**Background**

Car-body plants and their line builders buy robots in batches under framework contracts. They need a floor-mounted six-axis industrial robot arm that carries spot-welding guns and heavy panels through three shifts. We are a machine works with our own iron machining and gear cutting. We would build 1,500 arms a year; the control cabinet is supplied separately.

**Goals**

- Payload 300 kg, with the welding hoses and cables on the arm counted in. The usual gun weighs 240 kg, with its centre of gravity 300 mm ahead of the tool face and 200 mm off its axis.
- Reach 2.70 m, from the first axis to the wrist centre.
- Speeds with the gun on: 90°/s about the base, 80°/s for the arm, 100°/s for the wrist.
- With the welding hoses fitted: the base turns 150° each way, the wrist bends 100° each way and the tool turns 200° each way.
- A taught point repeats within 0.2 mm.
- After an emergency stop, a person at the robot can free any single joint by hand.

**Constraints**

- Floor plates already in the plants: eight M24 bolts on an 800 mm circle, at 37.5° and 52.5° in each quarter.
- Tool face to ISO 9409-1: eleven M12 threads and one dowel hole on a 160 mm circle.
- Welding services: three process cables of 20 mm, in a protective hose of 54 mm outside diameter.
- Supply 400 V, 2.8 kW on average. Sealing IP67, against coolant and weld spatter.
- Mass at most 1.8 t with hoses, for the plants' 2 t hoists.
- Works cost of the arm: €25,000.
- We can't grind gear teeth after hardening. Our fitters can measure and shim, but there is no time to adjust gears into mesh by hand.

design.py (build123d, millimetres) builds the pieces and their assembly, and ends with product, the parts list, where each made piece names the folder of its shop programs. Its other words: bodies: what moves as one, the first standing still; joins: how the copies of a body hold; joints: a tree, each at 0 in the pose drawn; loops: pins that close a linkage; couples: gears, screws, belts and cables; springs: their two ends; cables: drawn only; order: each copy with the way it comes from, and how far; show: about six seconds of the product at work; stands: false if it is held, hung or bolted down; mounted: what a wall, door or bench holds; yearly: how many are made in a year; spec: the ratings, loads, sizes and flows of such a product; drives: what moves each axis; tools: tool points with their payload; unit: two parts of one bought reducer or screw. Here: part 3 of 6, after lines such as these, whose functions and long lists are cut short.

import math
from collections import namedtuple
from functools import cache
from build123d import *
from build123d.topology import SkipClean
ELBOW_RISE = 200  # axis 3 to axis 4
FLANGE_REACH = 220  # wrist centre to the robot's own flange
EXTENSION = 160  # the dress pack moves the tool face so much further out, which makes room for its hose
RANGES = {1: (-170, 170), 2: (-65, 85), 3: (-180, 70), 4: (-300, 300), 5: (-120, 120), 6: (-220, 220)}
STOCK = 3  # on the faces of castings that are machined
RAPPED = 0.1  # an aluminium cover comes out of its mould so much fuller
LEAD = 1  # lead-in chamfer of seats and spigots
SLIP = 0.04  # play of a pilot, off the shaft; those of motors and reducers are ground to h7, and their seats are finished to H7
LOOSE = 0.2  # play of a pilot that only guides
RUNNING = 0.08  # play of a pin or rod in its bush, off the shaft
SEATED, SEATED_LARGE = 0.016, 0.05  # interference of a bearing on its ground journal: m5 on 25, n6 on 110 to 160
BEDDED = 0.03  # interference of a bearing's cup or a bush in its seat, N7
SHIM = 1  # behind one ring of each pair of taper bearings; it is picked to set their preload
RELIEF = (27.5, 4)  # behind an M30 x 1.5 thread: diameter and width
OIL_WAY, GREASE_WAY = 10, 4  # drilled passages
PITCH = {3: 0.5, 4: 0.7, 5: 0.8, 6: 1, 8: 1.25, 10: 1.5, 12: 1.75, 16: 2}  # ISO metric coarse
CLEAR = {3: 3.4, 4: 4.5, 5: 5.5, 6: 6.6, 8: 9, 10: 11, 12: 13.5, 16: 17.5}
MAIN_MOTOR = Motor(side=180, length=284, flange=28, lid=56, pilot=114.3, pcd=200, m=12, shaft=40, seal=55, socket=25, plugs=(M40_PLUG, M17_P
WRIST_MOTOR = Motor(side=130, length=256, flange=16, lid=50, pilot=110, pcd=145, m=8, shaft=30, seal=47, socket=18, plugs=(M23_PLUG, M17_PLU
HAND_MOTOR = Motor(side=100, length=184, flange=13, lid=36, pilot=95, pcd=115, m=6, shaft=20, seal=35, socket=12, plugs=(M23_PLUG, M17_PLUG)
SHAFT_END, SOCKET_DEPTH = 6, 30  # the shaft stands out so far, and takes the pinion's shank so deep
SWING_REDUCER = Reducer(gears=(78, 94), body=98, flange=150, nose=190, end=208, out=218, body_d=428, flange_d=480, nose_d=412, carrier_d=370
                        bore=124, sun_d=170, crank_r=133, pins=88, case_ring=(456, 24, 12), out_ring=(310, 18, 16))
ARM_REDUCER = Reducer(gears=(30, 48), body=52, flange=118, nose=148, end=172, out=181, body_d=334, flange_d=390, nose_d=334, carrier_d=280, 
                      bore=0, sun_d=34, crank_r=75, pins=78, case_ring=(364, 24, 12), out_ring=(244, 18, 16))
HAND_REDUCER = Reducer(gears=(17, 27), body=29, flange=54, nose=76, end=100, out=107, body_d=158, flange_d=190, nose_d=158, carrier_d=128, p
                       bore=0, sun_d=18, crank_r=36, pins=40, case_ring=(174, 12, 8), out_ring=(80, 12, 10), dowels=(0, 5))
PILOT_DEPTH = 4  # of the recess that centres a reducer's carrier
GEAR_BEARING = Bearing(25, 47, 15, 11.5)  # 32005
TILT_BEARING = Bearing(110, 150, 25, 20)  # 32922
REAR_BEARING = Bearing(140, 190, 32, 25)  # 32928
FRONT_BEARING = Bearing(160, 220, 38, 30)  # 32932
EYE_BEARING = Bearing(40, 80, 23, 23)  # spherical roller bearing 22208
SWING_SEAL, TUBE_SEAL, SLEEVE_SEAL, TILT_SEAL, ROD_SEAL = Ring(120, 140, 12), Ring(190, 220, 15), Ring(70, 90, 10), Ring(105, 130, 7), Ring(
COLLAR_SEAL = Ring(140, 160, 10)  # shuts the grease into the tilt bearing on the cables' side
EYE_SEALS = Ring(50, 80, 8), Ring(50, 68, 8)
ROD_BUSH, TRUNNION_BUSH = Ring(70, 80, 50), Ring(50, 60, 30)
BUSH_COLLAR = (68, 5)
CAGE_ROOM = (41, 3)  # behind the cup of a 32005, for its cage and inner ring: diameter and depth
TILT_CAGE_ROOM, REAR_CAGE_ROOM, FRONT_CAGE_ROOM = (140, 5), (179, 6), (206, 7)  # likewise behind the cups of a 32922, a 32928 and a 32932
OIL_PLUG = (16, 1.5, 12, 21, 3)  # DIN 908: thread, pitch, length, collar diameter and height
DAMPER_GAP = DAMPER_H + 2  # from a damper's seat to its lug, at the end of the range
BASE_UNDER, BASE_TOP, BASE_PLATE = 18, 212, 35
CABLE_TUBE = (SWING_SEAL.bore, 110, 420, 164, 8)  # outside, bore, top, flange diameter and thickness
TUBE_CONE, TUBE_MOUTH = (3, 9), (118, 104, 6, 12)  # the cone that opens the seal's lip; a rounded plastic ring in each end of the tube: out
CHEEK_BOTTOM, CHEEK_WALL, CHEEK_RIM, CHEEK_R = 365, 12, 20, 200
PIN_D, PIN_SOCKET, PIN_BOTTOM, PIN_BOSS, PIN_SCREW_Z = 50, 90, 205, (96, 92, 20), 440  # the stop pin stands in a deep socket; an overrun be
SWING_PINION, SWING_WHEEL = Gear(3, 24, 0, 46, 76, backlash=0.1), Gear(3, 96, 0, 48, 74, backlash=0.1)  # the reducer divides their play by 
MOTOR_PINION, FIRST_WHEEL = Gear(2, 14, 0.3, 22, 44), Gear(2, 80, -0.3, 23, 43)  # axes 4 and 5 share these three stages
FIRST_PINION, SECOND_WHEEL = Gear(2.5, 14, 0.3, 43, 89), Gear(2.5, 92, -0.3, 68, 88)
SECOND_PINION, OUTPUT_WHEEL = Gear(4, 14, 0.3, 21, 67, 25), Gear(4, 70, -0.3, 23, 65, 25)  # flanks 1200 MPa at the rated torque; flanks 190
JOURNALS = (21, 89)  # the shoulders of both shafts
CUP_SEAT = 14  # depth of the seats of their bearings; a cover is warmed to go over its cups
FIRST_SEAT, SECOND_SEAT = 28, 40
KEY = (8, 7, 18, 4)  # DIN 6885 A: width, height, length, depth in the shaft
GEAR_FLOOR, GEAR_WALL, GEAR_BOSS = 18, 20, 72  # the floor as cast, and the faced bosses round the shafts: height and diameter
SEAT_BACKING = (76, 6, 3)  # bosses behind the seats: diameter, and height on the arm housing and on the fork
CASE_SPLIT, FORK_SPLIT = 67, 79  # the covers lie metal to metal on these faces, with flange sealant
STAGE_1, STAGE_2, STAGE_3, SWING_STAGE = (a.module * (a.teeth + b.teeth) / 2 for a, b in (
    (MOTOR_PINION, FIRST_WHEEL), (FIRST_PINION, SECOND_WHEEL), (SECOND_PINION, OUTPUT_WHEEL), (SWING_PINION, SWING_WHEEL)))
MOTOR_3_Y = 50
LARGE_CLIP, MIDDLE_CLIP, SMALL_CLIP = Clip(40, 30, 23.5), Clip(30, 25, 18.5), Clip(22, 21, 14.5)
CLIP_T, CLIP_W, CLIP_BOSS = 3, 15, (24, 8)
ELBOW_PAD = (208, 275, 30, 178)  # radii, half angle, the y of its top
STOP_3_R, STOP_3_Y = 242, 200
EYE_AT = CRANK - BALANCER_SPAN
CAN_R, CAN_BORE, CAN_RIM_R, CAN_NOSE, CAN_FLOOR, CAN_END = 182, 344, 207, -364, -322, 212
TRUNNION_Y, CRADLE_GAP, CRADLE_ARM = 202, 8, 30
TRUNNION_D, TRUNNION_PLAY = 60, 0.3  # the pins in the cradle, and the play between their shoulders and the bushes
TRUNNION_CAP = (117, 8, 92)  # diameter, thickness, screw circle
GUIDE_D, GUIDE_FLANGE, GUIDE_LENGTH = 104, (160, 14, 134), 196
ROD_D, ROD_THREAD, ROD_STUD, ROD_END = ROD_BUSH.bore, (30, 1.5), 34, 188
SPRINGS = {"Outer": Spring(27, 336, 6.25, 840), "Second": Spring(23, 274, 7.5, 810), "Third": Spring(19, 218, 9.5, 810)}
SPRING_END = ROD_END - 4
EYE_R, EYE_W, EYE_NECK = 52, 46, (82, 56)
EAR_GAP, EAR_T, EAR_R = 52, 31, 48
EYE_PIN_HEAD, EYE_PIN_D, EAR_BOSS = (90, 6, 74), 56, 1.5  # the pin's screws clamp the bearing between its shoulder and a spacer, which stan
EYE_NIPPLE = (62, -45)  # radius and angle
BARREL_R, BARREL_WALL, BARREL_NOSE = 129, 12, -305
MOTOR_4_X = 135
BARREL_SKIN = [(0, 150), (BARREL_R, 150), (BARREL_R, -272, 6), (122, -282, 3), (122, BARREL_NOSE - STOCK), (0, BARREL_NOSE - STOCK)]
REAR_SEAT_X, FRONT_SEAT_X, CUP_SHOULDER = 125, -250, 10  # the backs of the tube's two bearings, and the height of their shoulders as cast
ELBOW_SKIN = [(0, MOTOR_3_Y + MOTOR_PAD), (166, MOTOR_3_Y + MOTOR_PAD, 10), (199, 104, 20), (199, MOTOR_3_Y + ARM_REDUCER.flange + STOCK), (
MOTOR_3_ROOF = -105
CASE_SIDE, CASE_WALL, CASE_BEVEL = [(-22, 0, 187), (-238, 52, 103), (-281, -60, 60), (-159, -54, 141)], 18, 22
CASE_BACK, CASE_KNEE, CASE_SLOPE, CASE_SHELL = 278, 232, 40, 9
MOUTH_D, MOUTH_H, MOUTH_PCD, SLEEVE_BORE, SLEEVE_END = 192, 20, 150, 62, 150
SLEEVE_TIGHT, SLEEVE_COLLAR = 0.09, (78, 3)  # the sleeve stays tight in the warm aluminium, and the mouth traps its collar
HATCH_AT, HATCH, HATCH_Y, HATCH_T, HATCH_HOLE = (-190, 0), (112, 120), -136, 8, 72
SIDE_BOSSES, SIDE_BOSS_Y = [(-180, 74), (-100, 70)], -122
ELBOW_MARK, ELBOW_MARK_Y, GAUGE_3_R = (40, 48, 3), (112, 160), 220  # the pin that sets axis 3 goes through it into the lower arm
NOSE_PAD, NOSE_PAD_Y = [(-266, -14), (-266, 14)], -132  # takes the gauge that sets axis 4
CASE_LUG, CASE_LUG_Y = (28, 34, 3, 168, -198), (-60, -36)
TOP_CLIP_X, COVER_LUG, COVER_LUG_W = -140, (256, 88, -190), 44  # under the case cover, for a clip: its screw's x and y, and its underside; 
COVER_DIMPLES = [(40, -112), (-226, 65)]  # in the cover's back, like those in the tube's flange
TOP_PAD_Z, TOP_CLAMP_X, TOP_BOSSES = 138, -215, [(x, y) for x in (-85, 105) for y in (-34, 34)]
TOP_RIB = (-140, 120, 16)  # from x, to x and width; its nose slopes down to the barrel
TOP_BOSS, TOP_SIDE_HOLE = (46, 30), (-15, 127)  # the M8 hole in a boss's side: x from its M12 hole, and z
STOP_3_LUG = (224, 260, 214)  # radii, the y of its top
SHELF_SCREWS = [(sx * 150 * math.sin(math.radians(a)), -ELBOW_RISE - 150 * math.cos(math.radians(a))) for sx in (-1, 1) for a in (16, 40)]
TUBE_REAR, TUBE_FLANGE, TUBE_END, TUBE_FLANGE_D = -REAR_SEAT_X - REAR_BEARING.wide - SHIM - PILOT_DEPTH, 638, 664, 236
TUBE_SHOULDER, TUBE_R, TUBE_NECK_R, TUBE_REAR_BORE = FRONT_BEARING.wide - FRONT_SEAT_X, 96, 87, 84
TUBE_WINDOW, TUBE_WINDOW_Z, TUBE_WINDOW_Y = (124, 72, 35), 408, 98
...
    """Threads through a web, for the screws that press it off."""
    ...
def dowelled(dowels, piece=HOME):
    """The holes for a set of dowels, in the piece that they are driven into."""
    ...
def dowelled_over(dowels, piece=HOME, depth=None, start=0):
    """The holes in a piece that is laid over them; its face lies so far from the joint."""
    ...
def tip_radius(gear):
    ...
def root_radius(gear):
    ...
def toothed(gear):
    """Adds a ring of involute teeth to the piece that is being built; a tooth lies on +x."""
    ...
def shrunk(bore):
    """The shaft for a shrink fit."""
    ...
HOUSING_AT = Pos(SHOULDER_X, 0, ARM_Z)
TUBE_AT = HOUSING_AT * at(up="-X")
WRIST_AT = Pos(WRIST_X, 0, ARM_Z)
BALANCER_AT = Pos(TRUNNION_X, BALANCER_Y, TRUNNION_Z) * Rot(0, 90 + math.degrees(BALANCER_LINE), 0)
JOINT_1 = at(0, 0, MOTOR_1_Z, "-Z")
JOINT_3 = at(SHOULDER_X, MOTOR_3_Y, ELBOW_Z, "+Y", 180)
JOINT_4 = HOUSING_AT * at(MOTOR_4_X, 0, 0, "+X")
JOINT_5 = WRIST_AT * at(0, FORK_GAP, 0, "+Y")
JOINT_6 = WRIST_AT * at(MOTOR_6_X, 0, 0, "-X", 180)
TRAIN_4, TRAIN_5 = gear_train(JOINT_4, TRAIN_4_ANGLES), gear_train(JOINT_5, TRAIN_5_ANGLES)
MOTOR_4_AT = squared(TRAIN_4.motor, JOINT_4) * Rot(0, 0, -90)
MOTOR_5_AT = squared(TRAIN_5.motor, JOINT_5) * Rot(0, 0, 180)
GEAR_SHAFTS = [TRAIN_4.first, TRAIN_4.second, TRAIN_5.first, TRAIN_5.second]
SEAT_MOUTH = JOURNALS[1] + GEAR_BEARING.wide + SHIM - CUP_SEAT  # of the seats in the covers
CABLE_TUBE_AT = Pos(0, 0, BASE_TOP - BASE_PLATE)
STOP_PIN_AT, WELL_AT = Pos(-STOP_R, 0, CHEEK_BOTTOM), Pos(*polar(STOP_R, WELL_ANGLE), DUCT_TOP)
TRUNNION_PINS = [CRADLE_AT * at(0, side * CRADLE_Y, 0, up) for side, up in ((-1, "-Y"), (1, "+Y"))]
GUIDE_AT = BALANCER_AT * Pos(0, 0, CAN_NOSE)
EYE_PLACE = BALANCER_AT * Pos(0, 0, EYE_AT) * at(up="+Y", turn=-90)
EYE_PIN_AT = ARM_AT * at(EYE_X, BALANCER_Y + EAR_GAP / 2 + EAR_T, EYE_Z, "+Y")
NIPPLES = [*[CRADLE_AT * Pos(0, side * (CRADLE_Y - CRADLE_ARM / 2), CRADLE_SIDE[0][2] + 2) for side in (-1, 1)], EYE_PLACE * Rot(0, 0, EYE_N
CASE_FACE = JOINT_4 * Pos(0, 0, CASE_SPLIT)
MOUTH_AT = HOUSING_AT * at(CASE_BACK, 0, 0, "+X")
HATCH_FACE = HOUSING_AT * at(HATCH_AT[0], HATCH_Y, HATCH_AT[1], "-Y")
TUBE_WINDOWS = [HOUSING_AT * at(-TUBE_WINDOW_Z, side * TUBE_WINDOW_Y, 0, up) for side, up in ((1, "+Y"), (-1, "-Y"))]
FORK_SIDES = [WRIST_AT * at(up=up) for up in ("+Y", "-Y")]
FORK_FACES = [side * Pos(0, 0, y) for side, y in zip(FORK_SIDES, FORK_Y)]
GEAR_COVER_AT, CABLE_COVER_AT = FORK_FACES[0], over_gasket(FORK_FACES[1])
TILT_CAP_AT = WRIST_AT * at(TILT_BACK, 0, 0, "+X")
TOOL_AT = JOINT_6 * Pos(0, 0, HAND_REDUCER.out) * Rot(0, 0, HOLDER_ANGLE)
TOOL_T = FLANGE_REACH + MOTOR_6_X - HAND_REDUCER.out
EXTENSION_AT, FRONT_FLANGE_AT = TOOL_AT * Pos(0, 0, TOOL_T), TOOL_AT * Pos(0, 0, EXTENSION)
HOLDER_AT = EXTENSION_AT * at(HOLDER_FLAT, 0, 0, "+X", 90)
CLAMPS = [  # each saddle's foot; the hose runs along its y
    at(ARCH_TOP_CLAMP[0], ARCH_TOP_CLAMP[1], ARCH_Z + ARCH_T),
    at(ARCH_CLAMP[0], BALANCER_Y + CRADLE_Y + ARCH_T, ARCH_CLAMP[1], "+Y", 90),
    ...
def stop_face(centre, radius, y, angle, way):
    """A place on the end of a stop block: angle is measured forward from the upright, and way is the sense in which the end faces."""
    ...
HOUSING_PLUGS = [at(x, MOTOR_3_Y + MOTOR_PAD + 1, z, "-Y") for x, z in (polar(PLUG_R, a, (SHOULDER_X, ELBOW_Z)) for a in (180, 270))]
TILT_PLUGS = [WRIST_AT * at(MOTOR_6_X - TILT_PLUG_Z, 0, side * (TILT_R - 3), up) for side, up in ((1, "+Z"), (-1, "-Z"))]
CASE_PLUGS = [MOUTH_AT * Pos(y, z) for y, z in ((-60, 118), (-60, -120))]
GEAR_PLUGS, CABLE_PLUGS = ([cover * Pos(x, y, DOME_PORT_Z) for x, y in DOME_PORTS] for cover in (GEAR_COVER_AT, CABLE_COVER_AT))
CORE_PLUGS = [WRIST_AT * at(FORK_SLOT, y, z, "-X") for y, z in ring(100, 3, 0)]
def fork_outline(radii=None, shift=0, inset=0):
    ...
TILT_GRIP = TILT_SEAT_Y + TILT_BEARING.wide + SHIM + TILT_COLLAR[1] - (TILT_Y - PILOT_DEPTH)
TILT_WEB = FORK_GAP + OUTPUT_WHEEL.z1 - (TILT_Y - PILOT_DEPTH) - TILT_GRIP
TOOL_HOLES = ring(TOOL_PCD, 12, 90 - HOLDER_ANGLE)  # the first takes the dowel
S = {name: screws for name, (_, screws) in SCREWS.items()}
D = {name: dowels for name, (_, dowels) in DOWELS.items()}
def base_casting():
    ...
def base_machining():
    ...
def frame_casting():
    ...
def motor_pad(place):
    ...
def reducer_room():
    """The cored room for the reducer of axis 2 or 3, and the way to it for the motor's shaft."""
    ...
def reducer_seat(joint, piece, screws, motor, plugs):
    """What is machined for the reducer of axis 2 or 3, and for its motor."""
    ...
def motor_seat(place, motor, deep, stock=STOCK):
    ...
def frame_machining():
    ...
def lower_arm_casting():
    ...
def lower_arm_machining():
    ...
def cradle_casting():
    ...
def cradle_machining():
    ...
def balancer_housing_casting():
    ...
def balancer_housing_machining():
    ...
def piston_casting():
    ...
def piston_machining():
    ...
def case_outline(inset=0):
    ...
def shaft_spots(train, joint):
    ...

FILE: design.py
def arm_housing_casting():
    along, elbow, wall_x = at(up="+X"), at(0, 0, -ELBOW_RISE, "+Y"), MOTOR_4_X + STOCK
    motor_4, r = HOUSING_AT.inverse() * MOTOR_4_AT, ARM_REDUCER
    inside, rear, front = BARREL_R - BARREL_WALL, REAR_BEARING.od / 2, FRONT_BEARING.od / 2
    with BuildPart() as room:
        spun([(0, 170), (rear - STOCK, 170), (rear - STOCK, REAR_SEAT_X), (rear - CUP_SHOULDER, REAR_SEAT_X), (rear - CUP_SHOULDER, REAR_SEAT_X - 16), (inside, REAR_SEAT_X - 40, 20), (inside, FRONT_SEAT_X + 32, 20),
              (front - CUP_SHOULDER, FRONT_SEAT_X + 16), (front - CUP_SHOULDER, FRONT_SEAT_X), (front - STOCK, FRONT_SEAT_X), (front - STOCK, BARREL_NOSE - 10), (0, BARREL_NOSE - 10)], along)
        spun([(0, MOTOR_3_Y), (150, MOTOR_3_Y + 10, 12), (152, MOTOR_3_Y + r.body - 15), (181, MOTOR_3_Y + r.body - 14, 12), (181, 200), (0, 200)], elbow, CUT)
        slab(oblong(2 * REAR_SEAT_X - 40, 300), "Z", -200, MOTOR_3_ROOF + 13, CUT)
        slab(case_outline(CASE_WALL), "X", MOTOR_4_X + GEAR_FLOOR, CASE_BACK)
        for spot in shaft_spots(TRAIN_4, JOINT_4):
            slab(disc(GEAR_BOSS, *spot), "X", MOTOR_4_X, MOTOR_4_X + GEAR_WALL + STOCK, CUT)
        slab(disc(HATCH_HOLE, *HATCH_AT), "Y", HATCH_Y - 10, -60)
    with BuildPart() as housing:
        spun(BARREL_SKIN, along)
        lofted([(wall_x, case_outline(CASE_BEVEL)), (wall_x + CASE_BEVEL, case_outline())], "X")
        slab(case_outline(), "X", wall_x + CASE_BEVEL, MOTOR_4_X + CASE_SPLIT + STOCK)
        for spot in shaft_spots(TRAIN_4, JOINT_4):
            slab(disc(SEAT_BACKING[0], *spot), "X", MOTOR_4_X - SEAT_BACKING[1], MOTOR_4_X + GEAR_FLOOR)
        slab(oblong(*CASE_LUG), "Y", *CASE_LUG_Y)
        slab(oblong(MAIN_MOTOR.side + 22, 300, 0, 0, -100), "Z", -200, MOTOR_3_ROOF, CUT)
        spun(ELBOW_SKIN, elbow)
        slab(belt([(-120, -250, 40), (0, -60, 30), (-232, -88, 22)]), "Y", 62, 88)  # web to the barrel
        motor_pad(HOUSING_AT.inverse() * JOINT_3)
        for a, b in (SHELF_SCREWS[:2], SHELF_SCREWS[2:]):
            slab(belt([(*a, 14), (*b, 14)]), "Y", MOTOR_3_Y, MOTOR_3_Y + 12)
        with BuildPart():  # the lug that the dampers of axis 3 meet
            low, high = ELBOW_PAD[2] + RANGES[3][1], 360 - ELBOW_PAD[2] + RANGES[3][0]
            slab(sector(*STOP_3_LUG[:2], 270 - high, 270 - low, (0, -ELBOW_RISE)), "Y", 66, STOP_3_LUG[2])
            for angle, way in ((low, 1), (high, -1)):
                slab(oblong(200, 400), "Z", -10, DAMPER_GAP, CUT, [stop_face((0, 0, -ELBOW_RISE), STOP_3_R, STOP_3_Y, 180 - angle, -way)])
        slab(oblong(WRIST_MOTOR.side + 2, WRIST_MOTOR.side + 2, 24), "Z", -STOCK, CASE_BEVEL + 2, places=[motor_4])
        slab(oblong(HATCH[0] + 2, HATCH[1] + 2, 12, *HATCH_AT), "Y", HATCH_Y - STOCK, -90)
        for x, z in SIDE_BOSSES:
            slab(disc(30, x, z), "Y", SIDE_BOSS_Y, -80)
        slab(oblong(*ELBOW_MARK, 0, ELBOW_MARK[1] / 2 - ELBOW_RISE - GAUGE_3_R - 12), "Y", *ELBOW_MARK_Y)
        slab(belt([(*spot, 12) for spot in NOSE_PAD]), "Y", NOSE_PAD_Y, -100)
        slab(oblong(LARGE_CLIP.leg + CLIP_BOSS[0], CLIP_BOSS[0], 8, TOP_CLIP_X + LARGE_CLIP.leg / 2), "Z", 100, TOP_PAD_Z)
        slab(oblong(CLAMP_W + 8, CLAMP_T + 14, 8, TOP_CLAMP_X), "Z", 100, TOP_PAD_Z)
        for y in sorted({y for _, y in TOP_BOSSES}):
            nose, end, wide = TOP_RIB
            slab(outline([(nose, 100), (end, 100), (end, TOP_PAD_Z - 6), (nose + 24, TOP_PAD_Z - 6), (nose, BARREL_R - 10)]), "Y", y - wide / 2, y + wide / 2)
        for x, y in TOP_BOSSES:
            slab(oblong(*TOP_BOSS, 6, x + TOP_SIDE_HOLE[0] / 2, y), "Z", 100, TOP_PAD_Z)
        add(room.part, mode=CUT)
        spun([(0, -10), (WRIST_MOTOR.pilot / 2 - STOCK, -10), (WRIST_MOTOR.pilot / 2 - STOCK, 30), (0, 30)], motor_4, CUT)
        spun(reducer_room(), HOUSING_AT.inverse() * JOINT_3, CUT)
    return housing.part


def cup_seats(places, piece, faced):
    """For each gear bearing: a faced boss, the seat of its cup, and the room for its cage."""
    return [seat for mouth in (piece.inverse() * place for place in places) for seat in (
        Seat(mouth, faced, inner=0), Seat(mouth, GEAR_BEARING.od - BEDDED, CUP_SEAT, 0, LEAD), Seat(mouth * Pos(0, 0, -CUP_SEAT), *CAGE_ROOM, 0, above=0))]


def inner_seats(shafts, piece):
    """In the wall that the motor stands on; the faces keep the pinions clear of the cast floor."""
    return cup_seats([shaft * Pos(0, 0, GEAR_WALL) for shaft in shafts], piece, GEAR_BOSS + 4)


def outer_seats(shafts, cover, faced):
    return cup_seats([shaft * Pos(0, 0, SEAT_MOUTH) * FLIP for shaft in shafts], cover, faced)


def arm_housing_machining():
    own = HOUSING_AT.inverse()
    nose = at(BARREL_NOSE, 0, 0, "-X")
    return {
        **reducer_seat(JOINT_3, HOUSING_AT, S["elbow case"], S["motor 3"], HOUSING_PLUGS),
        "side holes": [tapped(S["shelf"], HOUSING_AT), Holes(at(0, SIDE_BOSS_Y, 0, "-Y"), SIDE_BOSSES, 8, 12, PITCH[8]), Holes(at(0, CASE_LUG_Y[0], 0, "-Y"), [(CASE_LUG[3], CASE_LUG[4] - 6)], 8, 14, PITCH[8]),
                       *stud_holes([at(x + TOP_SIDE_HOLE[0], y + math.copysign(TOP_BOSS[1] / 2, y), TOP_SIDE_HOLE[1], "-Y" if y < 0 else "+Y") for x, y in TOP_BOSSES], HOME, 8, 10)],
        "gauge holes": [*gauge_holes(at(0, ELBOW_MARK_Y[0], -ELBOW_RISE - GAUGE_3_R, "-Y"), depth=ELBOW_MARK_Y[1] - ELBOW_MARK_Y[0] + 1), *gauge_holes(*[at(x, NOSE_PAD_Y, z, "-Y") for x, z in NOSE_PAD])],
        "hatch": [Flat(own * HATCH_FACE, HATCH[0] + 12, HATCH[1] + 12), tapped(S["hatch"], HOUSING_AT)],
        "gear case": [Rim(own * CASE_FACE, case_outline(), CASE_WALL), tapped(S["case cover"], HOUSING_AT), dowelled(D["case cover"], HOUSING_AT),
                      Seat(at(MOTOR_4_X + GEAR_FLOOR, 0, 0, "+X"), REAR_BEARING.od - BEDDED, MOTOR_4_X + GEAR_FLOOR - REAR_SEAT_X, lead=LEAD),
                      Seat(at(REAR_SEAT_X, 0, 0, "+X"), *REAR_CAGE_ROOM, REAR_BEARING.od - 2 * CUP_SHOULDER, above=0), *inner_seats(GEAR_SHAFTS[:2], HOUSING_AT)],
        "nose": [Seat(nose, 2 * BARREL_R, inner=FRONT_BEARING.od - 2 * STOCK), Seat(nose, FRONT_BEARING.od - BEDDED, FRONT_SEAT_X - BARREL_NOSE, lead=LEAD),
                 Seat(at(FRONT_SEAT_X, 0, 0, "-X"), *FRONT_CAGE_ROOM, FRONT_BEARING.od - 2 * CUP_SHOULDER, above=0)],
        "roll motor seat": [*motor_seat(own * MOTOR_4_AT, WRIST_MOTOR, GEAR_WALL + 1, SEAT_BACKING[1]), tapped(S["motor 4"], HOUSING_AT)],
        "top holes": [Holes(Pos(0, 0, TOP_PAD_Z), TOP_BOSSES, 12, 14, PITCH[12]), tapped(S["clamp 5"], HOUSING_AT), tapped(S["clip 5"], HOUSING_AT)],
    }


def case_cover_casting():
    knee, back = (x - MOTOR_4_X - CASE_SPLIT for x in (CASE_KNEE, CASE_BACK))
    grip, boss = S["case cover"].grip, SEAT_MOUTH - CASE_SPLIT - STOCK
    with BuildPart() as cover:
        lofted([(-STOCK, case_outline()), (knee, case_outline(1)), (back, case_outline(CASE_SLOPE))], "Z", ruled=True)
        slab(oblong(SMALL_CLIP.leg + CLIP_BOSS[0], COVER_LUG_W, 6, SMALL_CLIP.leg / 2, (CLIP_BOSS[0] - COVER_LUG_W) / 2), "Z", -96, -RAPPED, places=[CASE_FACE.inverse() * S["clip 6"].place])
        with BuildPart(mode=CUT):
            lofted([(z, case_outline(inset)) for z, inset in ((-STOCK - 1, CASE_WALL), (grip - 4, CASE_WALL), (grip, CASE_WALL + 5), (knee, CASE_WALL + 5), (back - CASE_SHELL, CASE_SLOPE + 6))], "Z", ruled=True)
            for x, y in shaft_spots(TRAIN_4, JOINT_4):
                spun([(0, boss), (GEAR_BOSS / 2, boss), (GEAR_BOSS / 2, boss + 25), (20, boss + 38), (20, back), (0, back)], Pos(x, y), CUT)
            bored([(0, 0)], MOUTH_PCD + 22, back - 18, back)
        bored([(0, 0)], SLEEVE_SEAL.bore - 2 * STOCK, 0, back + 1)
    return cover.part


def case_cover_machining():
    back = CASE_FACE.inverse() * MOUTH_AT
    return {"joint face": [Rim(FLIP, case_outline().moved(FLIP), CASE_WALL), dowelled_over(D["case cover"], CASE_FACE), *outer_seats(GEAR_SHAFTS[:2], CASE_FACE, GEAR_BOSS + 4)],
            "small holes": [tapped(S["clip 6"], CASE_FACE), Holes(back, COVER_DIMPLES, *FLANGE_DIMPLES[:2])],
            "outside": [cleared(S["case cover"], CASE_FACE, 20, 28), Seat(back, SLEEVE_COLLAR[0] + LOOSE, SLEEVE_COLLAR[1], SLEEVE_SEAL.bore - 2 * STOCK, LEAD / 2),
                        Seat(back * Pos(0, 0, -SLEEVE_COLLAR[1]), SLEEVE_SEAL.bore, 16, lead=LEAD), tapped(S["mouth"], CASE_FACE), *plug_ports(CASE_PLUGS, CASE_FACE, 13, 0)]}


TUBE_JOURNALS = (REAR_BEARING.bore + SEATED_LARGE, FRONT_BEARING.bore + SEATED_LARGE, TUBE_SEAL.bore)


def tube_profile(stock=0):
    """Radius and length: the outside from the rear forward, then the bore back."""
    rear, front, seal, flange, pilot = (d / 2 + stock for d in (*TUBE_JOURNALS, TUBE_FLANGE_D, WRIST_PILOT - SLIP))
    lead, first, last = -LEAD * (not stock), TUBE_REAR - stock, TUBE_END + PILOT_DEPTH + stock
    return [(TUBE_REAR_BORE / 2, first), (rear, first, lead), (rear, -FRONT_SEAT_X - 26), (front, -FRONT_SEAT_X - 4), (front, TUBE_SHOULDER - stock),
            (seal, TUBE_SHOULDER - stock, 2 * lead), (seal, -BARREL_NOSE + 8), (TUBE_R, -BARREL_NOSE + 8), (TUBE_R, 500, 20), (TUBE_NECK_R, 526, 20), (TUBE_NECK_R, TUBE_FLANGE - stock, 4),
            (flange, TUBE_FLANGE - stock, lead), (flange, TUBE_END + stock, lead), (pilot, TUBE_END + stock), (pilot, last, lead), (NECK_BORE / 2, last), (NECK_BORE / 2, TUBE_FLANGE - 6), (TUBE_NECK_R - 13, TUBE_FLANGE - 30, 20),
            (TUBE_NECK_R - 13, 520, 20), (TUBE_R - 14, 496, 20), (TUBE_R - 14, 330, 20), (56, 250, 20), (56, TUBE_REAR + 70, 20), (TUBE_REAR_BORE / 2, TUBE_REAR + 40, 20)]


def teardrop(grow=0):
    head, middle, tip = ((x, 0, r + grow) for x, r in TEARDROP)
    return belt([tip, middle, head, middle])


def tube_casting(stock=STOCK):
    own = TUBE_AT.inverse()
    with BuildPart() as bosses:
        for window in TUBE_WINDOWS:
            loft([teardrop(grow).moved(own * window * Pos(0, 0, z)) for z, grow in ((-34, 14), (STOCK, 0))])
        slab(oblong(CLAMP_W + 4, CLAMP_T + 14, 10), "Z", -34, STOCK, places=[own * CLAMPS[5]])
        slab(oblong(54, 32, 15), "Z", -10, 0, places=[own * HOUSING_AT * at(-TUBE_PAD_Z, TUBE_NECK_R + 2, 0, "+Y")])
        bored([(0, 0)], 2 * TUBE_R - 20, 0, 510)
        bored([(0, 0)], 2 * TUBE_NECK_R - 16, 0, TUBE_END)
    with BuildPart() as tube:
        spun(tube_profile(stock))
        add(bosses.part)
        for window in TUBE_WINDOWS:
            slab(oblong(*TUBE_WINDOW), "Z", -50, 10, CUT, [own * window])
    return tube.part


def tube_machining():
    own = TUBE_AT.inverse()
    left, right = (Flat(own * window * Pos(3, 0), 182, 104) for window in TUBE_WINDOWS)
    dimples = [own * HOUSING_AT * Rot(side * FLANGE_DIMPLES[2], 0, 0) * at(-(TUBE_FLANGE + TUBE_END) / 2, -TUBE_FLANGE_D / 2, 0, "-Y") for side in (-1, 1)]
    return {"covered window": [left, tapped(S["window cover"], TUBE_AT)],
            "hose window": [right, Flat(own * CLAMPS[5], CLAMP_W + 16, CLAMP_T + 22), tapped(S["clamp 6"], TUBE_AT), *gauge_holes(own * TUBE_WINDOWS[1] * Pos(WINDOW_SCREW + 2, 0), depth=8)],
            "end holes": [tapped(S["roll wheel"], TUBE_AT), dowelled(D["roll wheel"], TUBE_AT), Holes(Pos(0, 0, TUBE_END), S["wrist"].points, CLEAR[12], TUBE_END - TUBE_FLANGE + 1),
                          *passages(dimples, HOME, FLANGE_DIMPLES[1], FLANGE_DIMPLES[0])]}


def fork_casting():
    neck, pocket, out = at(up="+X"), fork_outline(inset=FORK_RIM), 2 * FORK_Y[0]
    sections = lambda wall: [(x, oblong(w - 2 * wall, h - 2 * wall, r - wall)) for x, w, h, r in FORK_BODY]
    with BuildPart() as room:
        lofted(sections(FORK_WALL), "X")
        slab(oblong(800, 400, 0, 400), "Y", FORK_GAP - STOCK, out, CUT)
        slab(oblong(400, 400), "X", FORK_SLOT - 1, FORK_SLOT + FORK_WALL, CUT)
        slab(oblong(400, 400), "X", FORK_END - 52, FORK_END, CUT)
        spun([(0, 480), (NECK_BORE / 2 + 30, 480), (NECK_BORE / 2, FORK_END - 32), (NECK_BORE / 2, FORK_END + 10), (0, FORK_END + 10)], neck)
        slab(pocket, "Y", FORK_GAP + GEAR_FLOOR, out)
        slab(pocket, "Y", -out, -FORK_GAP - FORK_WALL)
        slab(pocket & oblong(400, 400, 0, FORK_SLOT + FORK_WALL + 206), "Y", -FORK_Y[1], -FORK_GAP + 20)
        for y in (TILT_SEAT_Y + TILT_BEARING.cup, -COLLAR_BOSS_Y):
            slab(disc(TILT_BEARING.od + 28), "Y", 0, y, CUT)
        for spot in shaft_spots(TRAIN_5, JOINT_5):
            slab(disc(GEAR_BOSS, *spot), "Y", FORK_GAP, FORK_GAP + GEAR_WALL + STOCK, CUT)
        slab(disc(CLIP_BOSS[0], *S["clip 7"].points[0]), "Z", -2 * CLIP_BOSS[1], 0, CUT, [WRIST_AT.inverse() * S["clip 7"].place])
    with BuildPart() as fork:
        lofted(sections(0), "X")
        spun([(0, FORK_END - 36), (TUBE_FLANGE_D / 2 + 1, FORK_END - 36, 1), (TUBE_FLANGE_D / 2 + 1, FORK_END + STOCK), (0, FORK_END + STOCK)], neck)
        for side, y in zip((1, -1), FORK_Y):
            slab(fork_outline(), "Y", side * FORK_GAP, side * (y + STOCK))
        slab(disc(SEAT_BACKING[0], STAGE_3), "Y", FORK_GAP - SEAT_BACKING[2], FORK_GAP + 1)
        add(room.part, mode=CUT)
        slab(disc(TILT_SEAL.od - 2 * STOCK), "Y", -out, out, CUT)
        for side in (-1, 1):
            slab(disc(TILT_BEARING.od - 2 * STOCK), "Y", side * (TILT_SEAT_Y + STOCK), side * out, CUT)
        slab(disc(WRIST_MOTOR.pilot - 2 * STOCK, MOTOR_5_X), "Y", 0, out, CUT)
    return fork.part


def fork_machining():
    own, features = WRIST_AT.inverse(), {"core plugs": stud_holes(CORE_PLUGS, WRIST_AT, OIL_PLUG[0], FORK_WALL + 3, OIL_PLUG[1])}
    collar = Seat(own * FORK_SIDES[1] * Pos(0, 0, COLLAR_BOSS_Y), COLLAR_SEAL.od, COLLAR_SEAL.wide + 1, TILT_BEARING.od - 2 * STOCK, LEAD / 2)
    for side, face, name, outer, deep in zip(FORK_SIDES, FORK_FACES, ("gear cover", "cable cover"), ([], [collar]), (TILT_BEARING.cup, COLLAR_BOSS_Y - collar.depth - TILT_SEAT_Y)):
        features[f"{name} face"] = [Rim(own * face, fork_outline(), FORK_RIM), tapped(S[name], WRIST_AT), *outer,
                                    Seat(own * side * Pos(0, 0, TILT_SEAT_Y + deep), TILT_BEARING.od - BEDDED, deep, TILT_SEAL.od - 2 * STOCK, LEAD),
                                    Seat(own * side * Pos(0, 0, TILT_SEAT_Y), *TILT_CAGE_ROOM, TILT_SEAL.od - 2 * STOCK, above=0),
                                    Seat(own * side * Pos(0, 0, FORK_GAP + TILT_SEAL.wide), TILT_SEAL.od, TILT_SEAL.wide + 1, lead=LEAD / 2)]
    end, motor = at(FORK_END, 0, 0, "+X"), own * MOTOR_5_AT
    return features | {
        "shaft seats": [dowelled(D["gear cover"], WRIST_AT), *inner_seats(GEAR_SHAFTS[2:], WRIST_AT)],
        "motor seat": [Flat(motor * FLIP, WRIST_MOTOR.side + 3, WRIST_MOTOR.side + 3, 50, open_middle=True), Seat(motor * FLIP, WRIST_MOTOR.pilot, GEAR_WALL + 1, lead=LEAD)],
        "small holes": [tapped(S["motor 5"], WRIST_AT), tapped(S["clip 7"], WRIST_AT), *gauge_holes(at(0, GAUGE_5_Y, -FORK_SIDE[0][1], "-Z"))],
        "flange": [Seat(end, TUBE_FLANGE_D + 6, inner=NECK_BORE), Seat(end, WRIST_PILOT, PILOT_DEPTH + 1, NECK_BORE, LEAD), tapped(S["wrist"], WRIST_AT)],
    }


def wrist_cover_casting():
    with BuildPart() as cover:
        lofted([(z, fork_outline(radii, shift)) for z, radii, shift in DOME[:2]], "Z")
        lofted([(z, fork_outline(radii, shift)) for z, radii, shift in DOME[1:]], "Z")
        for pair in (DOME_STRIP[:2], DOME_STRIP[1:]):
            slab(belt([(x, 0, r) for x, r in pair]), "Z", 27, DOME_STRIP_TOP)
        slab(oblong(DOME_PANEL[1] - DOME_PANEL[0], 2 * DOME_STRIP[2][1], 2, sum(DOME_PANEL[:2]) / 2), "Z", 27, DOME_PANEL[2])
        bored(DOME_EYES, 22, 27, DOME_TOP, Mode.ADD)
        bored(DOME_PORTS, 34, 12, DOME_PORT_Z + STOCK, Mode.ADD)
        for x, d in DOME_PADS:
            spun([(0, 24), (d / 2 + 3, 24), (d / 2, DOME_TOP, 1.5), (0, DOME_TOP)], Pos(x, 0))
        with BuildPart(mode=CUT):
            lofted([(z, fork_outline(radii, shift)) for z, radii, shift in DOME_ROOM], "Z", ruled=True)
            bored(shaft_spots(TRAIN_5, JOINT_5), GEAR_BOSS + 2, SEAT_MOUTH - FORK_SPLIT - STOCK, DOME_TOP)
    return cover.part


COVER_FACE, DOME_SUNK = Rim(FLIP, fork_outline(), FORK_RIM), (11.5, 18)
EYE_HOLES = Holes(Pos(0, 0, DOME_TOP), DOME_EYES, 6, 6, PITCH[6])


def cable_cover_machining():
    return {"joint face": [COVER_FACE], "outside": [cleared(S["cable cover"], CABLE_COVER_AT, *DOME_SUNK), tapped(S["clamp 7"], CABLE_COVER_AT), EYE_HOLES, *plug_ports(CABLE_PLUGS, CABLE_COVER_AT, 24)]}


def gear_cover_machining():
    return {"joint face": [COVER_FACE, dowelled_over(D["gear cover"], GEAR_COVER_AT), *outer_seats(GEAR_SHAFTS[2:], GEAR_COVER_AT, GEAR_BOSS + 6)],
            "outside": [cleared(S["gear cover"], GEAR_COVER_AT, *DOME_SUNK), EYE_HOLES, *plug_ports(GEAR_PLUGS, GEAR_COVER_AT, 24)]}


def tilt_housing_casting():
    r, along = HAND_REDUCER, WRIST_AT.inverse() * JOINT_6
    back, body = MOTOR_6_X - TILT_BACK, r.body_d / 2 - STOCK
    with BuildPart() as housing:
        spun([(0, back - STOCK), (TILT_R - 3, back - STOCK), (TILT_R - 3, -30), (TILT_R, r.flange - 24, 20), (TILT_R, r.flange + STOCK), (0, r.flange + STOCK)], along)
        slab(disc(TILT_SEAL.od + 4) - oblong(20, 200, 0, TILT_BACK + STOCK + 10), "Y", -TILT_Y - STOCK, TILT_Y + STOCK)
        spun([(0, back - 10), (TILT_BORE / 2, back - 10), (TILT_BORE / 2, -STOCK), (HAND_MOTOR.pilot / 2 - STOCK, -STOCK), (HAND_MOTOR.pilot / 2 - STOCK, MOTOR_6_WALL),
              (2 * r.crank_r - r.sun_d / 2 + 3, MOTOR_6_WALL), (2 * r.crank_r - r.sun_d / 2 + 3, r.body - 1), (body, r.body - 1), (body, r.flange + 10), (0, r.flange + 10)], along, CUT)
        slab(disc(TILT_HUB_BORE), "Y", -2 * TILT_Y, 0, CUT)
        slab(disc(TILT_HUB_BORE), "Y", TILT_BORE / 2 + 10, 2 * TILT_Y, CUT)
    return housing.part


def tilt_housing_machining():
    own, r = WRIST_AT.inverse(), HAND_REDUCER
    face = own * JOINT_6 * Pos(0, 0, r.flange)
    features = {"reducer seat": [Seat(face, 2 * TILT_R + 4, inner=r.body_d - 2 * STOCK), Seat(face, r.body_d, r.flange - r.body + 1, lead=LEAD), tapped(S["hand case"], WRIST_AT)],
                "motor room": [Seat(own * TILT_CAP_AT, 2 * TILT_R + 40), Seat(own * JOINT_6 * FLIP, TILT_BORE - 2), Seat(own * JOINT_6 * FLIP, HAND_MOTOR.pilot, MOTOR_6_WALL + 1, lead=LEAD)],
                "motor and cap holes": [tapped(S["motor 6"], WRIST_AT), tapped(S["tilt cap"], WRIST_AT)]}
    for side, name in zip(FORK_SIDES, ("tilt wheel", "tilt hub")):
        flank = own * side * Pos(0, 0, TILT_Y)
        features[f"{name} seat"] = [Seat(flank, TILT_SEAL.od + 8, inner=TILT_HUB_BORE), Seat(flank, TILT_PILOT, PILOT_DEPTH, TILT_HUB_BORE, LEAD / 2), tapped(S[name], WRIST_AT)]
    features["tilt wheel seat"].append(dowelled(D["tilt wheel"], WRIST_AT))
    for plug, name in zip(TILT_PLUGS, ("fill port", "drain port")):
        features[name] = plug_ports([plug], WRIST_AT) + passages([plug], WRIST_AT, 28, 8)
    features["drain port"] += gauge_holes(at(MOTOR_6_X - GAUGE_6_Z, 0, -TILT_R, "-Z"))
    return features


def tilt_cap_casting():
    top, r = TILT_CAP - TILT_BACK, TILT_R - 3
    with BuildPart() as cap:
        spun([(0, top), (73, top, 16), (75, 9, 2), (r, 9, 2), (r, -STOCK), (TILT_BORE / 2 + 1, -STOCK), (67, top - 6, 10), (0, top - 6)])
    return cap.part


def tilt_cap_machining():
    return {"joint face": [Seat(FLIP, 2 * TILT_R, inner=TILT_BORE - 2)], "screw holes": [cleared(S["tilt cap"], TILT_CAP_AT)._replace(depth=S["tilt cap"].grip + STOCK + 1)]}


def finished(casting, features):
    with BuildPart() as piece, SkipClean():
        add(casting)
        machined(feature for group in features.values() for feature in group)
    return piece.part


def make_base():
    return finished(base_casting(), base_machining())


def make_frame():
    return finished(frame_casting(), frame_machining())


def make_lower_arm():
    return finished(lower_arm_casting(), lower_arm_machining())


def make_cradle():
    return finished(cradle_casting(), cradle_machining())


def make_balancer_housing():
    return finished(balancer_housing_casting(), balancer_housing_machining())


def make_piston():
    return finished(piston_casting(), piston_machining())


def make_arm_housing():
    return finished(arm_housing_casting(), arm_housing_machining())


def make_case_cover():
    return finished(case_cover_casting(), case_cover_machining())


def make_tube():
    return finished(tube_casting(0), tube_machining())


def make_fork():
    return finished(fork_casting(), fork_machining())


def make_gear_cover():
    return finished(wrist_cover_casting(), gear_cover_machining())


def make_cable_cover():
    return finished(wrist_cover_casting(), cable_cover_machining())


def make_tilt_housing():
    return finished(tilt_housing_casting(), tilt_housing_machining())


def make_tilt_cap():
    return finished(tilt_cap_casting(), tilt_cap_machining())


# ================================================================ turned pieces
# Each profile is a list of (radius, z), from one end over the outside and back through the bore.
def stepped(*steps, lead=LEAD / 2, teeth=None):
    """The profile of a round piece from its outside steps (diameter, from z, to z), then its bores on the way back. Outer corners get a lead-in."""
    points = [(d / 2, z) for d, *ends in steps for z in ends]
    points = [p for p, following in zip(points, [*points[1:], None]) if p != following]
    turn = lambda a, b, c: (b[0] - a[0]) * (c[1] - b[1]) - (b[1] - a[1]) * (c[0] - b[0])
    return [(*b, -lead) if b[0] and turn(a, b, c) > 0 and not (teeth and b[0] == tip(teeth)[0] / 2) else b for a, b, c in zip([points[-1], *points], points, [*points[1:], points[0]])]


def lathed(profile, features=()):
    with BuildPart() as piece, SkipClean():
        spun(profile)
        machined(features)
    return piece.part

def geared(profile, gear, features=(), keyed_bore=0):
    """A gear, from the profile of its turned blank."""
    with BuildPart() as piece, SkipClean():
        spun([(root_radius(gear) - 0.5, *rest) if r == tip(gear)[0] / 2 else (r, *rest) for r, *rest in profile])
        machined(features)
        if keyed_bore:
            slab(oblong(keyed_bore / 2 + KEY_ROOM, KEY[0], 0, (keyed_bore / 2 + KEY_ROOM) / 2), "Z", gear.z0 - 5, gear.z1 + 5, CUT)
        toothed(gear)
    return piece.part


def tip(gear):
    return round(2 * tip_radius(gear), 1), gear.z0, gear.z1


def cable_tube_profile():
    """One cone opens the O-ring, and one the seal's lip."""
    track, bore, pilot, flange = (d / 2 for d in (*CABLE_TUBE[:2], SWING_REDUCER.bore - LOOSE, CABLE_TUBE[3]))
    top, step, (rise, long) = CABLE_TUBE[2] - BASE_TOP + BASE_PLATE, BASE_PLATE + 18, TUBE_CONE
    return [(flange, -CABLE_TUBE[4], -LEAD / 2), (flange, 0, -LEAD / 2), (pilot, 0), (pilot, step), (track + 0.75, step + 4), (track, step + 4), (track, top - long), (track - rise, top), (bore, top, -LEAD / 2), (bore, -CABLE_TUBE[4], -LEAD / 2)]


CABLE_TUBE_PROFILE = cable_tube_profile()
CABLE_TUBE_HOLES = [cleared(S["cable tube"], CABLE_TUBE_AT)]


def make_cable_tube():
    return lathed(CABLE_TUBE_PROFILE, CABLE_TUBE_HOLES)


PIN_LENGTH = CHEEK_BOTTOM - PIN_BOTTOM
STOP_PIN_PROFILE = [(0, -PIN_LENGTH), (19, -PIN_LENGTH, -2), (19, -110), ((PIN_D - LOOSE) / 2, -98), ((PIN_D - LOOSE) / 2, PIN_SOCKET, -2), (0, PIN_SOCKET)]
STOP_PIN_HOLES = [Holes(STOP_PIN_AT.inverse() * S["stop pin"].place, [(0, 0)], 8.2, 6)]  # for the tip of the screw that keeps it in


def make_stop_pin():
    return lathed(STOP_PIN_PROFILE, STOP_PIN_HOLES)


def shank(motor, end):
    """A pinion's shank, which is shrunk into the motor's shaft."""
    return shrunk(motor.socket), SHAFT_END - SOCKET_DEPTH + 2, end


SWING_PINION_PROFILE = stepped(shank(MAIN_MOTOR, SHAFT_END), (MAIN_MOTOR.shaft, SHAFT_END, SWING_PINION.z0), tip(SWING_PINION), (0, SWING_PINION.z1, SHAFT_END - SOCKET_DEPTH + 2), teeth=SWING_PINION)
SWING_WHEEL_PROFILE = stepped(tip(SWING_WHEEL), (SWING_REDUCER.sun_d + 50, SWING_WHEEL.z1, SWING_WHEEL.z1 + 3), (SWING_REDUCER.sun_d + SLIP, SWING_WHEEL.z1 + 3, SWING_WHEEL.z1),
                              (SWING_REDUCER.bore + 6, SWING_WHEEL.z1, SWING_WHEEL.z1 - S["swing wheel"].grip), (240, SWING_WHEEL.z1 - S["swing wheel"].grip, SWING_WHEEL.z0), teeth=SWING_WHEEL)
SWING_WHEEL_HOLES = [cleared(S["swing wheel"], JOINT_1)]
MOTOR_PINION_PROFILE = stepped(shank(WRIST_MOTOR, SHAFT_END), (22, SHAFT_END, MOTOR_PINION.z0), tip(MOTOR_PINION), (0, MOTOR_PINION.z1, SHAFT_END - SOCKET_DEPTH + 2), teeth=MOTOR_PINION)
JOURNAL_D = GEAR_BEARING.bore + SEATED
SHAFT_ENDS = (JOURNALS[0] - GEAR_BEARING.wide + 1, JOURNALS[1] + GEAR_BEARING.wide - 1)
FIRST_SHAFT_PROFILE = stepped((JOURNAL_D, SHAFT_ENDS[0], JOURNALS[0]), (shrunk(FIRST_SEAT), JOURNALS[0], FIRST_PINION.z0), tip(FIRST_PINION),
                              (JOURNAL_D, JOURNALS[1], SHAFT_ENDS[1]), (0, *SHAFT_ENDS[::-1]), teeth=FIRST_PINION)
SECOND_SHAFT_PROFILE = stepped((JOURNAL_D, SHAFT_ENDS[0], JOURNALS[0]), tip(SECOND_PINION), (shrunk(SECOND_SEAT), SECOND_PINION.z1, JOURNALS[1]),
                               (JOURNAL_D, JOURNALS[1], SHAFT_ENDS[1]), (0, *SHAFT_ENDS[::-1]), teeth=SECOND_PINION)
FIRST_WHEEL_PROFILE = stepped((FIRST_SEAT + 8, JOURNALS[0], FIRST_WHEEL.z0), tip(FIRST_WHEEL), (FIRST_SEAT, FIRST_WHEEL.z1, JOURNALS[0]), teeth=FIRST_WHEEL)
SECOND_WHEEL_PROFILE = stepped((SECOND_SEAT + 16, SECOND_PINION.z1, SECOND_WHEEL.z0), tip(SECOND_WHEEL), (SECOND_SEAT, SECOND_WHEEL.z1, SECOND_PINION.z1), teeth=SECOND_WHEEL)
ROLL_FACE, ROLL_PILOT = -TUBE_REAR - MOTOR_4_X, REAR_BEARING.bore + SEATED_LARGE + SLIP
ROLL_WHEEL_PROFILE = stepped(tip(OUTPUT_WHEEL), (236, OUTPUT_WHEEL.z1, ROLL_FACE + ROLL_WEB),
                             (SLEEVE_SEAL.od, ROLL_FACE + ROLL_WEB, ROLL_FACE + ROLL_WEB - SLEEVE_SEAL.wide), (TUBE_REAR_BORE - 4, ROLL_FACE + ROLL_WEB - SLEEVE_SEAL.wide, ROLL_FACE),
                             (ROLL_PILOT, ROLL_FACE, OUTPUT_WHEEL.z0), teeth=OUTPUT_WHEEL)
ROLL_WHEEL_HOLES = [cleared(S["roll wheel"], JOINT_4), jack_holes(Pos(0, 0, ROLL_FACE + ROLL_WEB), ROLL_JACKS, ROLL_WEB)]
ROLL_WHEEL_DOWELS = dowelled_over(D["roll wheel"], JOINT_4)
TILT_FACE = OUTPUT_WHEEL.z1 - TILT_WEB
TILT_WHEEL_PROFILE = stepped(tip(OUTPUT_WHEEL), (TILT_HUB_BORE, OUTPUT_WHEEL.z1, TILT_FACE), (TILT_COLLAR[0] + SLIP, TILT_FACE, TILT_FACE - PILOT_DEPTH), (210, TILT_FACE - PILOT_DEPTH, OUTPUT_WHEEL.z0), teeth=OUTPUT_WHEEL)
TILT_WHEEL_HOLES = [cleared(S["tilt wheel"], JOINT_5)._replace(depth=TILT_WEB + 1), jack_holes(Pos(0, 0, OUTPUT_WHEEL.z1), TILT_JACKS, TILT_WEB)]
TILT_WHEEL_DOWELS = dowelled_over(D["tilt wheel"], JOINT_5, TILT_WEB + 1, TILT_GRIP)
KEY_Z = [(JOURNALS[0] + FIRST_PINION.z0) / 2, (SECOND_PINION.z1 + JOURNALS[1]) / 2]
KEYWAYS = [Flat(at(seat / 2 - KEY[3], 0, z, "+X"), KEY[0], KEY[2], KEY[0], KEY[3] + 1) for seat, z in zip((FIRST_SEAT, SECOND_SEAT), KEY_Z)]
KEY_ROOM = KEY[1] - KEY[3] + 0.3  # depth of the keyway in a hub


def make_swing_pinion():
    return geared(SWING_PINION_PROFILE, SWING_PINION)


def make_swing_wheel():
    return geared(SWING_WHEEL_PROFILE, SWING_WHEEL, SWING_WHEEL_HOLES)


def make_motor_pinion():
    return geared(MOTOR_PINION_PROFILE, MOTOR_PINION)


def make_first_shaft():
    return geared(FIRST_SHAFT_PROFILE, FIRST_PINION, KEYWAYS[:1])


def make_second_shaft():
    return geared(SECOND_SHAFT_PROFILE, SECOND_PINION, KEYWAYS[1:])


def make_first_wheel():
    return geared(FIRST_WHEEL_PROFILE, FIRST_WHEEL, keyed_bore=FIRST_SEAT)


def make_second_wheel():
    return geared(SECOND_WHEEL_PROFILE, SECOND_WHEEL, keyed_bore=SECOND_SEAT)


def make_roll_wheel():
    return geared(ROLL_WHEEL_PROFILE, OUTPUT_WHEEL, [*ROLL_WHEEL_HOLES, ROLL_WHEEL_DOWELS])


def make_tilt_wheel():
    return geared(TILT_WHEEL_PROFILE, OUTPUT_WHEEL, [*TILT_WHEEL_HOLES, TILT_WHEEL_DOWELS])


HUB_ENDS = (TILT_Y - PILOT_DEPTH, TILT_SEAT_Y + TILT_BEARING.wide + SHIM, TILT_Y - PILOT_DEPTH + TILT_GRIP)
HUB_DIAMETERS = (TILT_PILOT - SLIP, TILT_SEAL.bore, TILT_BEARING.bore + SEATED_LARGE, TILT_COLLAR[0])  # each passes freely through what the next one fits


def hub_profile():
    """A cone opens the seal's lip, and the seal's track is smaller than the bearing's seat."""
    (pilot, track, seat, collar), (start, shoulder, end), bore = (d / 2 for d in HUB_DIAMETERS), HUB_ENDS, TILT_HUB_BORE / 2
    return [(bore, start, -LEAD / 2), (pilot, start, -LEAD / 2), (pilot, TILT_Y), (track, TILT_Y + 4.5), (track, TILT_SEAT_Y - 1), (seat, TILT_SEAT_Y - 1, -LEAD), (seat, shoulder),
            (collar, shoulder, -LEAD / 2), (collar, end, -1.5), (bore, end, -LEAD)]


TILT_HUB_PROFILE = hub_profile()
TILT_HUB_HOLES = [cleared(S["tilt hub"], FORK_SIDES[1]), dowelled_over(D["tilt wheel"], FORK_SIDES[0], TILT_GRIP + 1),
                  jack_holes(Pos(0, 0, HUB_ENDS[2]), HUB_JACKS, TILT_COLLAR[1])]  # the shim closes these, and their screws press on it


def make_tilt_hub():
    return lathed(TILT_HUB_PROFILE, TILT_HUB_HOLES)


TOOL_PROFILE = stepped((HAND_REDUCER.carrier_d + 16, -3, TOOL_T - TOOL_DISC), (TOOL_D, TOOL_T - TOOL_DISC, TOOL_T), (TOOL_BORE, TOOL_T, TOOL_T - TOOL_DEPTH), (40, TOOL_T - TOOL_DEPTH, 0), (HAND_REDUCER.carrier_d + SLIP, 0, -3), lead=LEAD)
TOOL_FEATURES = [Holes(Pos(0, 0, TOOL_T), TOOL_HOLES[1:], 12, TOOL_DISC + 4, PITCH[12]), Holes(Pos(0, 0, TOOL_T), TOOL_HOLES[:1], 12, TOOL_DISC + 2, reamed=True), cleared(S["tool flange"], TOOL_AT),
                 dowelled_over(D["tool flange"], TOOL_AT, TOOL_T - TOOL_DEPTH + 1), *gauge_holes(TOOL_AT.inverse() * WRIST_AT * at(TOOL_DISC / 2 - FLANGE_REACH, 0, -TOOL_D / 2, "-Z"), depth=8)]
# The extension mates with the robot's flange at its foot, and has the face of the reducer's carrier at its nose, for a second flange.
EXTENSION_END = EXTENSION - TOOL_T
EXTENSION_PROFILE = stepped((TOOL_BORE - SLIP, -EXTENSION_SPIGOT, 0), (TOOL_D, 0, EXTENSION_FOOT), (HAND_REDUCER.carrier_d - SLIP, EXTENSION_FOOT, EXTENSION_END),
                            (EXTENSION_NOSE[0], EXTENSION_END, EXTENSION_END - EXTENSION_NOSE[1]), (EXTENSION_BORE, EXTENSION_END - EXTENSION_NOSE[1], -EXTENSION_SPIGOT), lead=LEAD)
EXTENSION_HOLES = [cleared(S["extension"], EXTENSION_AT), dowelled_over(D["extension"], EXTENSION_AT), tapped(S["front flange"], EXTENSION_AT), dowelled(D["front flange"], EXTENSION_AT)]
HOLDER_SEAT = [Flat(EXTENSION_AT.inverse() * HOLDER_AT * Pos((HOLDER_FOOT[0] + HOLDER_GUARD[0] - 6) / 2, 0), HOLDER_GUARD[0] - HOLDER_FOOT[0] - 2, 70, above=5), tapped(S["holder"], EXTENSION_AT)]


def make_tool_flange():
    return lathed(TOOL_PROFILE, TOOL_FEATURES)


def make_flange_extension():
    return lathed(EXTENSION_PROFILE, [*EXTENSION_HOLES, *HOLDER_SEAT])


PIN_SHOULDER = CRADLE_ARM + CRADLE_GAP - BUSH_COLLAR[1] - TRUNNION_PLAY
PIN_REACH = PIN_SHOULDER + TRUNNION_BUSH.wide
TRUNNION_PIN_PROFILE = stepped((TRUNNION_BUSH.bore - RUNNING, -PIN_REACH, -PIN_SHOULDER), (TRUNNION_D - SLIP, -PIN_SHOULDER, 0), (TRUNNION_CAP[0], 0, TRUNNION_CAP[1]), (0, TRUNNION_CAP[1], -PIN_REACH), lead=LEAD)
PIN_MIDDLE = PIN_REACH - TRUNNION_BUSH.wide / 2
# Grease goes from the cradle's nipple through crossed holes, which meet it however the pin is turned, then along the pin and out under the bush
TRUNNION_PIN_HOLES = [cleared(S["left trunnion"], TRUNNION_PINS[0]), tapped(S["left grease way"], TRUNNION_PINS[0]), *passages([Pos(0, 0, TRUNNION_CAP[1])], HOME, math.ceil(TRUNNION_CAP[1] + PIN_MIDDLE + 2), 5),
                      *passages([Rot(0, 0, a) * at(TRUNNION_D / 2, 0, -CRADLE_ARM / 2, "+X") for a in (0, 90, 180, 270)], HOME, TRUNNION_D / 2 - 1, GREASE_WAY),
                      *passages([Rot(0, 0, a) * at(0, TRUNNION_BUSH.bore / 2, -PIN_MIDDLE, "+Y") for a in (0, 180)], HOME, TRUNNION_BUSH.bore / 2 - 1, GREASE_WAY)]
SPACER_L = (EAR_GAP - EYE_BEARING.wide) / 2 - EAR_BOSS  # it is picked 0.05 longer, so that the screws nip the bearing before the pin's head lands
EYE_PIN_STEPS = (4 - EAR_GAP - 2 * EAR_T, -EAR_T - EAR_BOSS - SPACER_L, -EAR_T, 0)
EYE_PIN_DIAMETERS = (EYE_BEARING.bore - SLIP / 2, EYE_SEALS[0].bore, EYE_PIN_D - SLIP)
EYE_PIN_PROFILE = stepped(*zip(EYE_PIN_DIAMETERS, EYE_PIN_STEPS, EYE_PIN_STEPS[1:]), (EYE_PIN_HEAD[0], 0, EYE_PIN_HEAD[1]), (0, EYE_PIN_HEAD[1], EYE_PIN_STEPS[0]), lead=LEAD)
EYE_PIN_HOLES = [cleared(S["eye pin"], EYE_PIN_AT)]
EYE_SPACER_PROFILE = stepped((EYE_SEALS[1].bore, 0, SPACER_L), (EYE_BEARING.bore + SLIP, SPACER_L, 0))


def make_trunnion_pin():
    return lathed(TRUNNION_PIN_PROFILE, TRUNNION_PIN_HOLES)


def make_eye_pin():
    return lathed(EYE_PIN_PROFILE, EYE_PIN_HOLES)


def make_eye_spacer():
    return lathed(EYE_SPACER_PROFILE)


GUIDE_BUSHES = (-GUIDE_FLANGE[1] + ROD_SEAL.wide, GUIDE_LENGTH - ROD_BUSH.wide)
GUIDE_PROFILE = stepped((GUIDE_FLANGE[0], -GUIDE_FLANGE[1], 0), (GUIDE_D - SLIP, 0, 30), (GUIDE_D - 8, 30, GUIDE_LENGTH), (ROD_BUSH.od - BEDDED, GUIDE_LENGTH, GUIDE_BUSHES[1]),
                        (ROD_D + 3, GUIDE_BUSHES[1], GUIDE_BUSHES[0] + ROD_BUSH.wide), (ROD_BUSH.od - BEDDED, GUIDE_BUSHES[0] + ROD_BUSH.wide, GUIDE_BUSHES[0]), (ROD_SEAL.od, GUIDE_BUSHES[0], -GUIDE_FLANGE[1]))
GUIDE_HOLES = [cleared(S["guide"], GUIDE_AT)]
ROD_FRONT = round(EYE_AT + EYE_NECK[0], 1)
ROD_PROFILE = [(0, ROD_FRONT - ROD_STUD), (ROD_THREAD[0] / 2, ROD_FRONT - ROD_STUD, -1.5), (ROD_THREAD[0] / 2, ROD_FRONT - RELIEF[1]), (RELIEF[0] / 2, ROD_FRONT - RELIEF[1]), (RELIEF[0] / 2, ROD_FRONT),
               ((ROD_D - RUNNING) / 2, ROD_FRONT, -2), ((ROD_D - RUNNING) / 2, ROD_END, -1), (0, ROD_END)]
ROD_HOLES = [tapped(S["piston"], BALANCER_AT)]


def make_guide_sleeve():
    return lathed(GUIDE_PROFILE, GUIDE_HOLES)


def make_balancer_rod():
    return lathed(ROD_PROFILE, ROD_HOLES)


EYE_LENGTH = ROD_FRONT - EYE_AT


def rod_eye_casting():
    with BuildPart() as eye:
        slab(belt([(0, 0, EYE_R), (EYE_LENGTH + STOCK - 8, -EYE_NECK[1] / 2 + 8, 8), (EYE_LENGTH + STOCK - 8, EYE_NECK[1] / 2 - 8, 8)]), "Z", -EYE_W / 2, EYE_W / 2)
        slab(disc(16), "Z", -14, 0, places=[EYE_PLACE.inverse() * NIPPLES[2]])
        bored([(0, 0)], EYE_SEALS[1].od - 2 * STOCK, -EYE_W, EYE_W)
    return eye.part


def rod_eye_machining():
    end = at(EYE_LENGTH, 0, 0, "+X")
    return {"bearing seat": [Seat(Pos(0, 0, EYE_W / 2), EYE_BEARING.od - BEDDED, (EYE_W + EYE_BEARING.wide) / 2, EYE_SEALS[1].od - 2 * STOCK, LEAD),
                             Seat(Pos(0, 0, -EYE_BEARING.wide / 2), EYE_SEALS[1].od, (EYE_W - EYE_BEARING.wide) / 2 + 1, lead=LEAD / 2)],
            "rod seat": [Flat(end, 110, 70), Holes(end, [(0, 0)], ROD_THREAD[0], ROD_STUD + 3, ROD_THREAD[1])],
            "grease way": nipple_holes(NIPPLES[2], EYE_PLACE, EYE_NIPPLE[0] - EYE_BEARING.od / 2 + 2)}


def make_rod_eye():
    return finished(rod_eye_casting(), rod_eye_machining())


def spring_tube(spring):
    with BuildPart() as coil:
        Cylinder(spring.outer / 2, SPRING_END - CAN_FLOOR, align=(Align.CENTER, Align.CENTER, Align.MIN))
        bored([(0, 0)], spring.outer - 2 * spring.wire, 0, SPRING_END - CAN_FLOOR)
    return coil.part


def make_outer_spring():
    return spring_tube(SPRINGS["Outer"])


def make_second_spring():
    return spring_tube(SPRINGS["Second"])


def make_third_spring():
    return spring_tube(SPRINGS["Third"])


MOUTH_PROFILE = [(MOUTH_D / 2, 0), (MOUTH_D / 2, MOUTH_H, 14), (SLEEVE_BORE / 2, MOUTH_H, 16), (SLEEVE_BORE / 2, 0)]
MOUTH_HOLES = [cleared(S["mouth"], MOUTH_AT, 11, MOUTH_H - S["mouth"].grip)]
SLEEVE_R, SLEEVE_NOSE = (SLEEVE_SEAL.bore + SLEEVE_TIGHT) / 2, SLEEVE_END - CASE_BACK
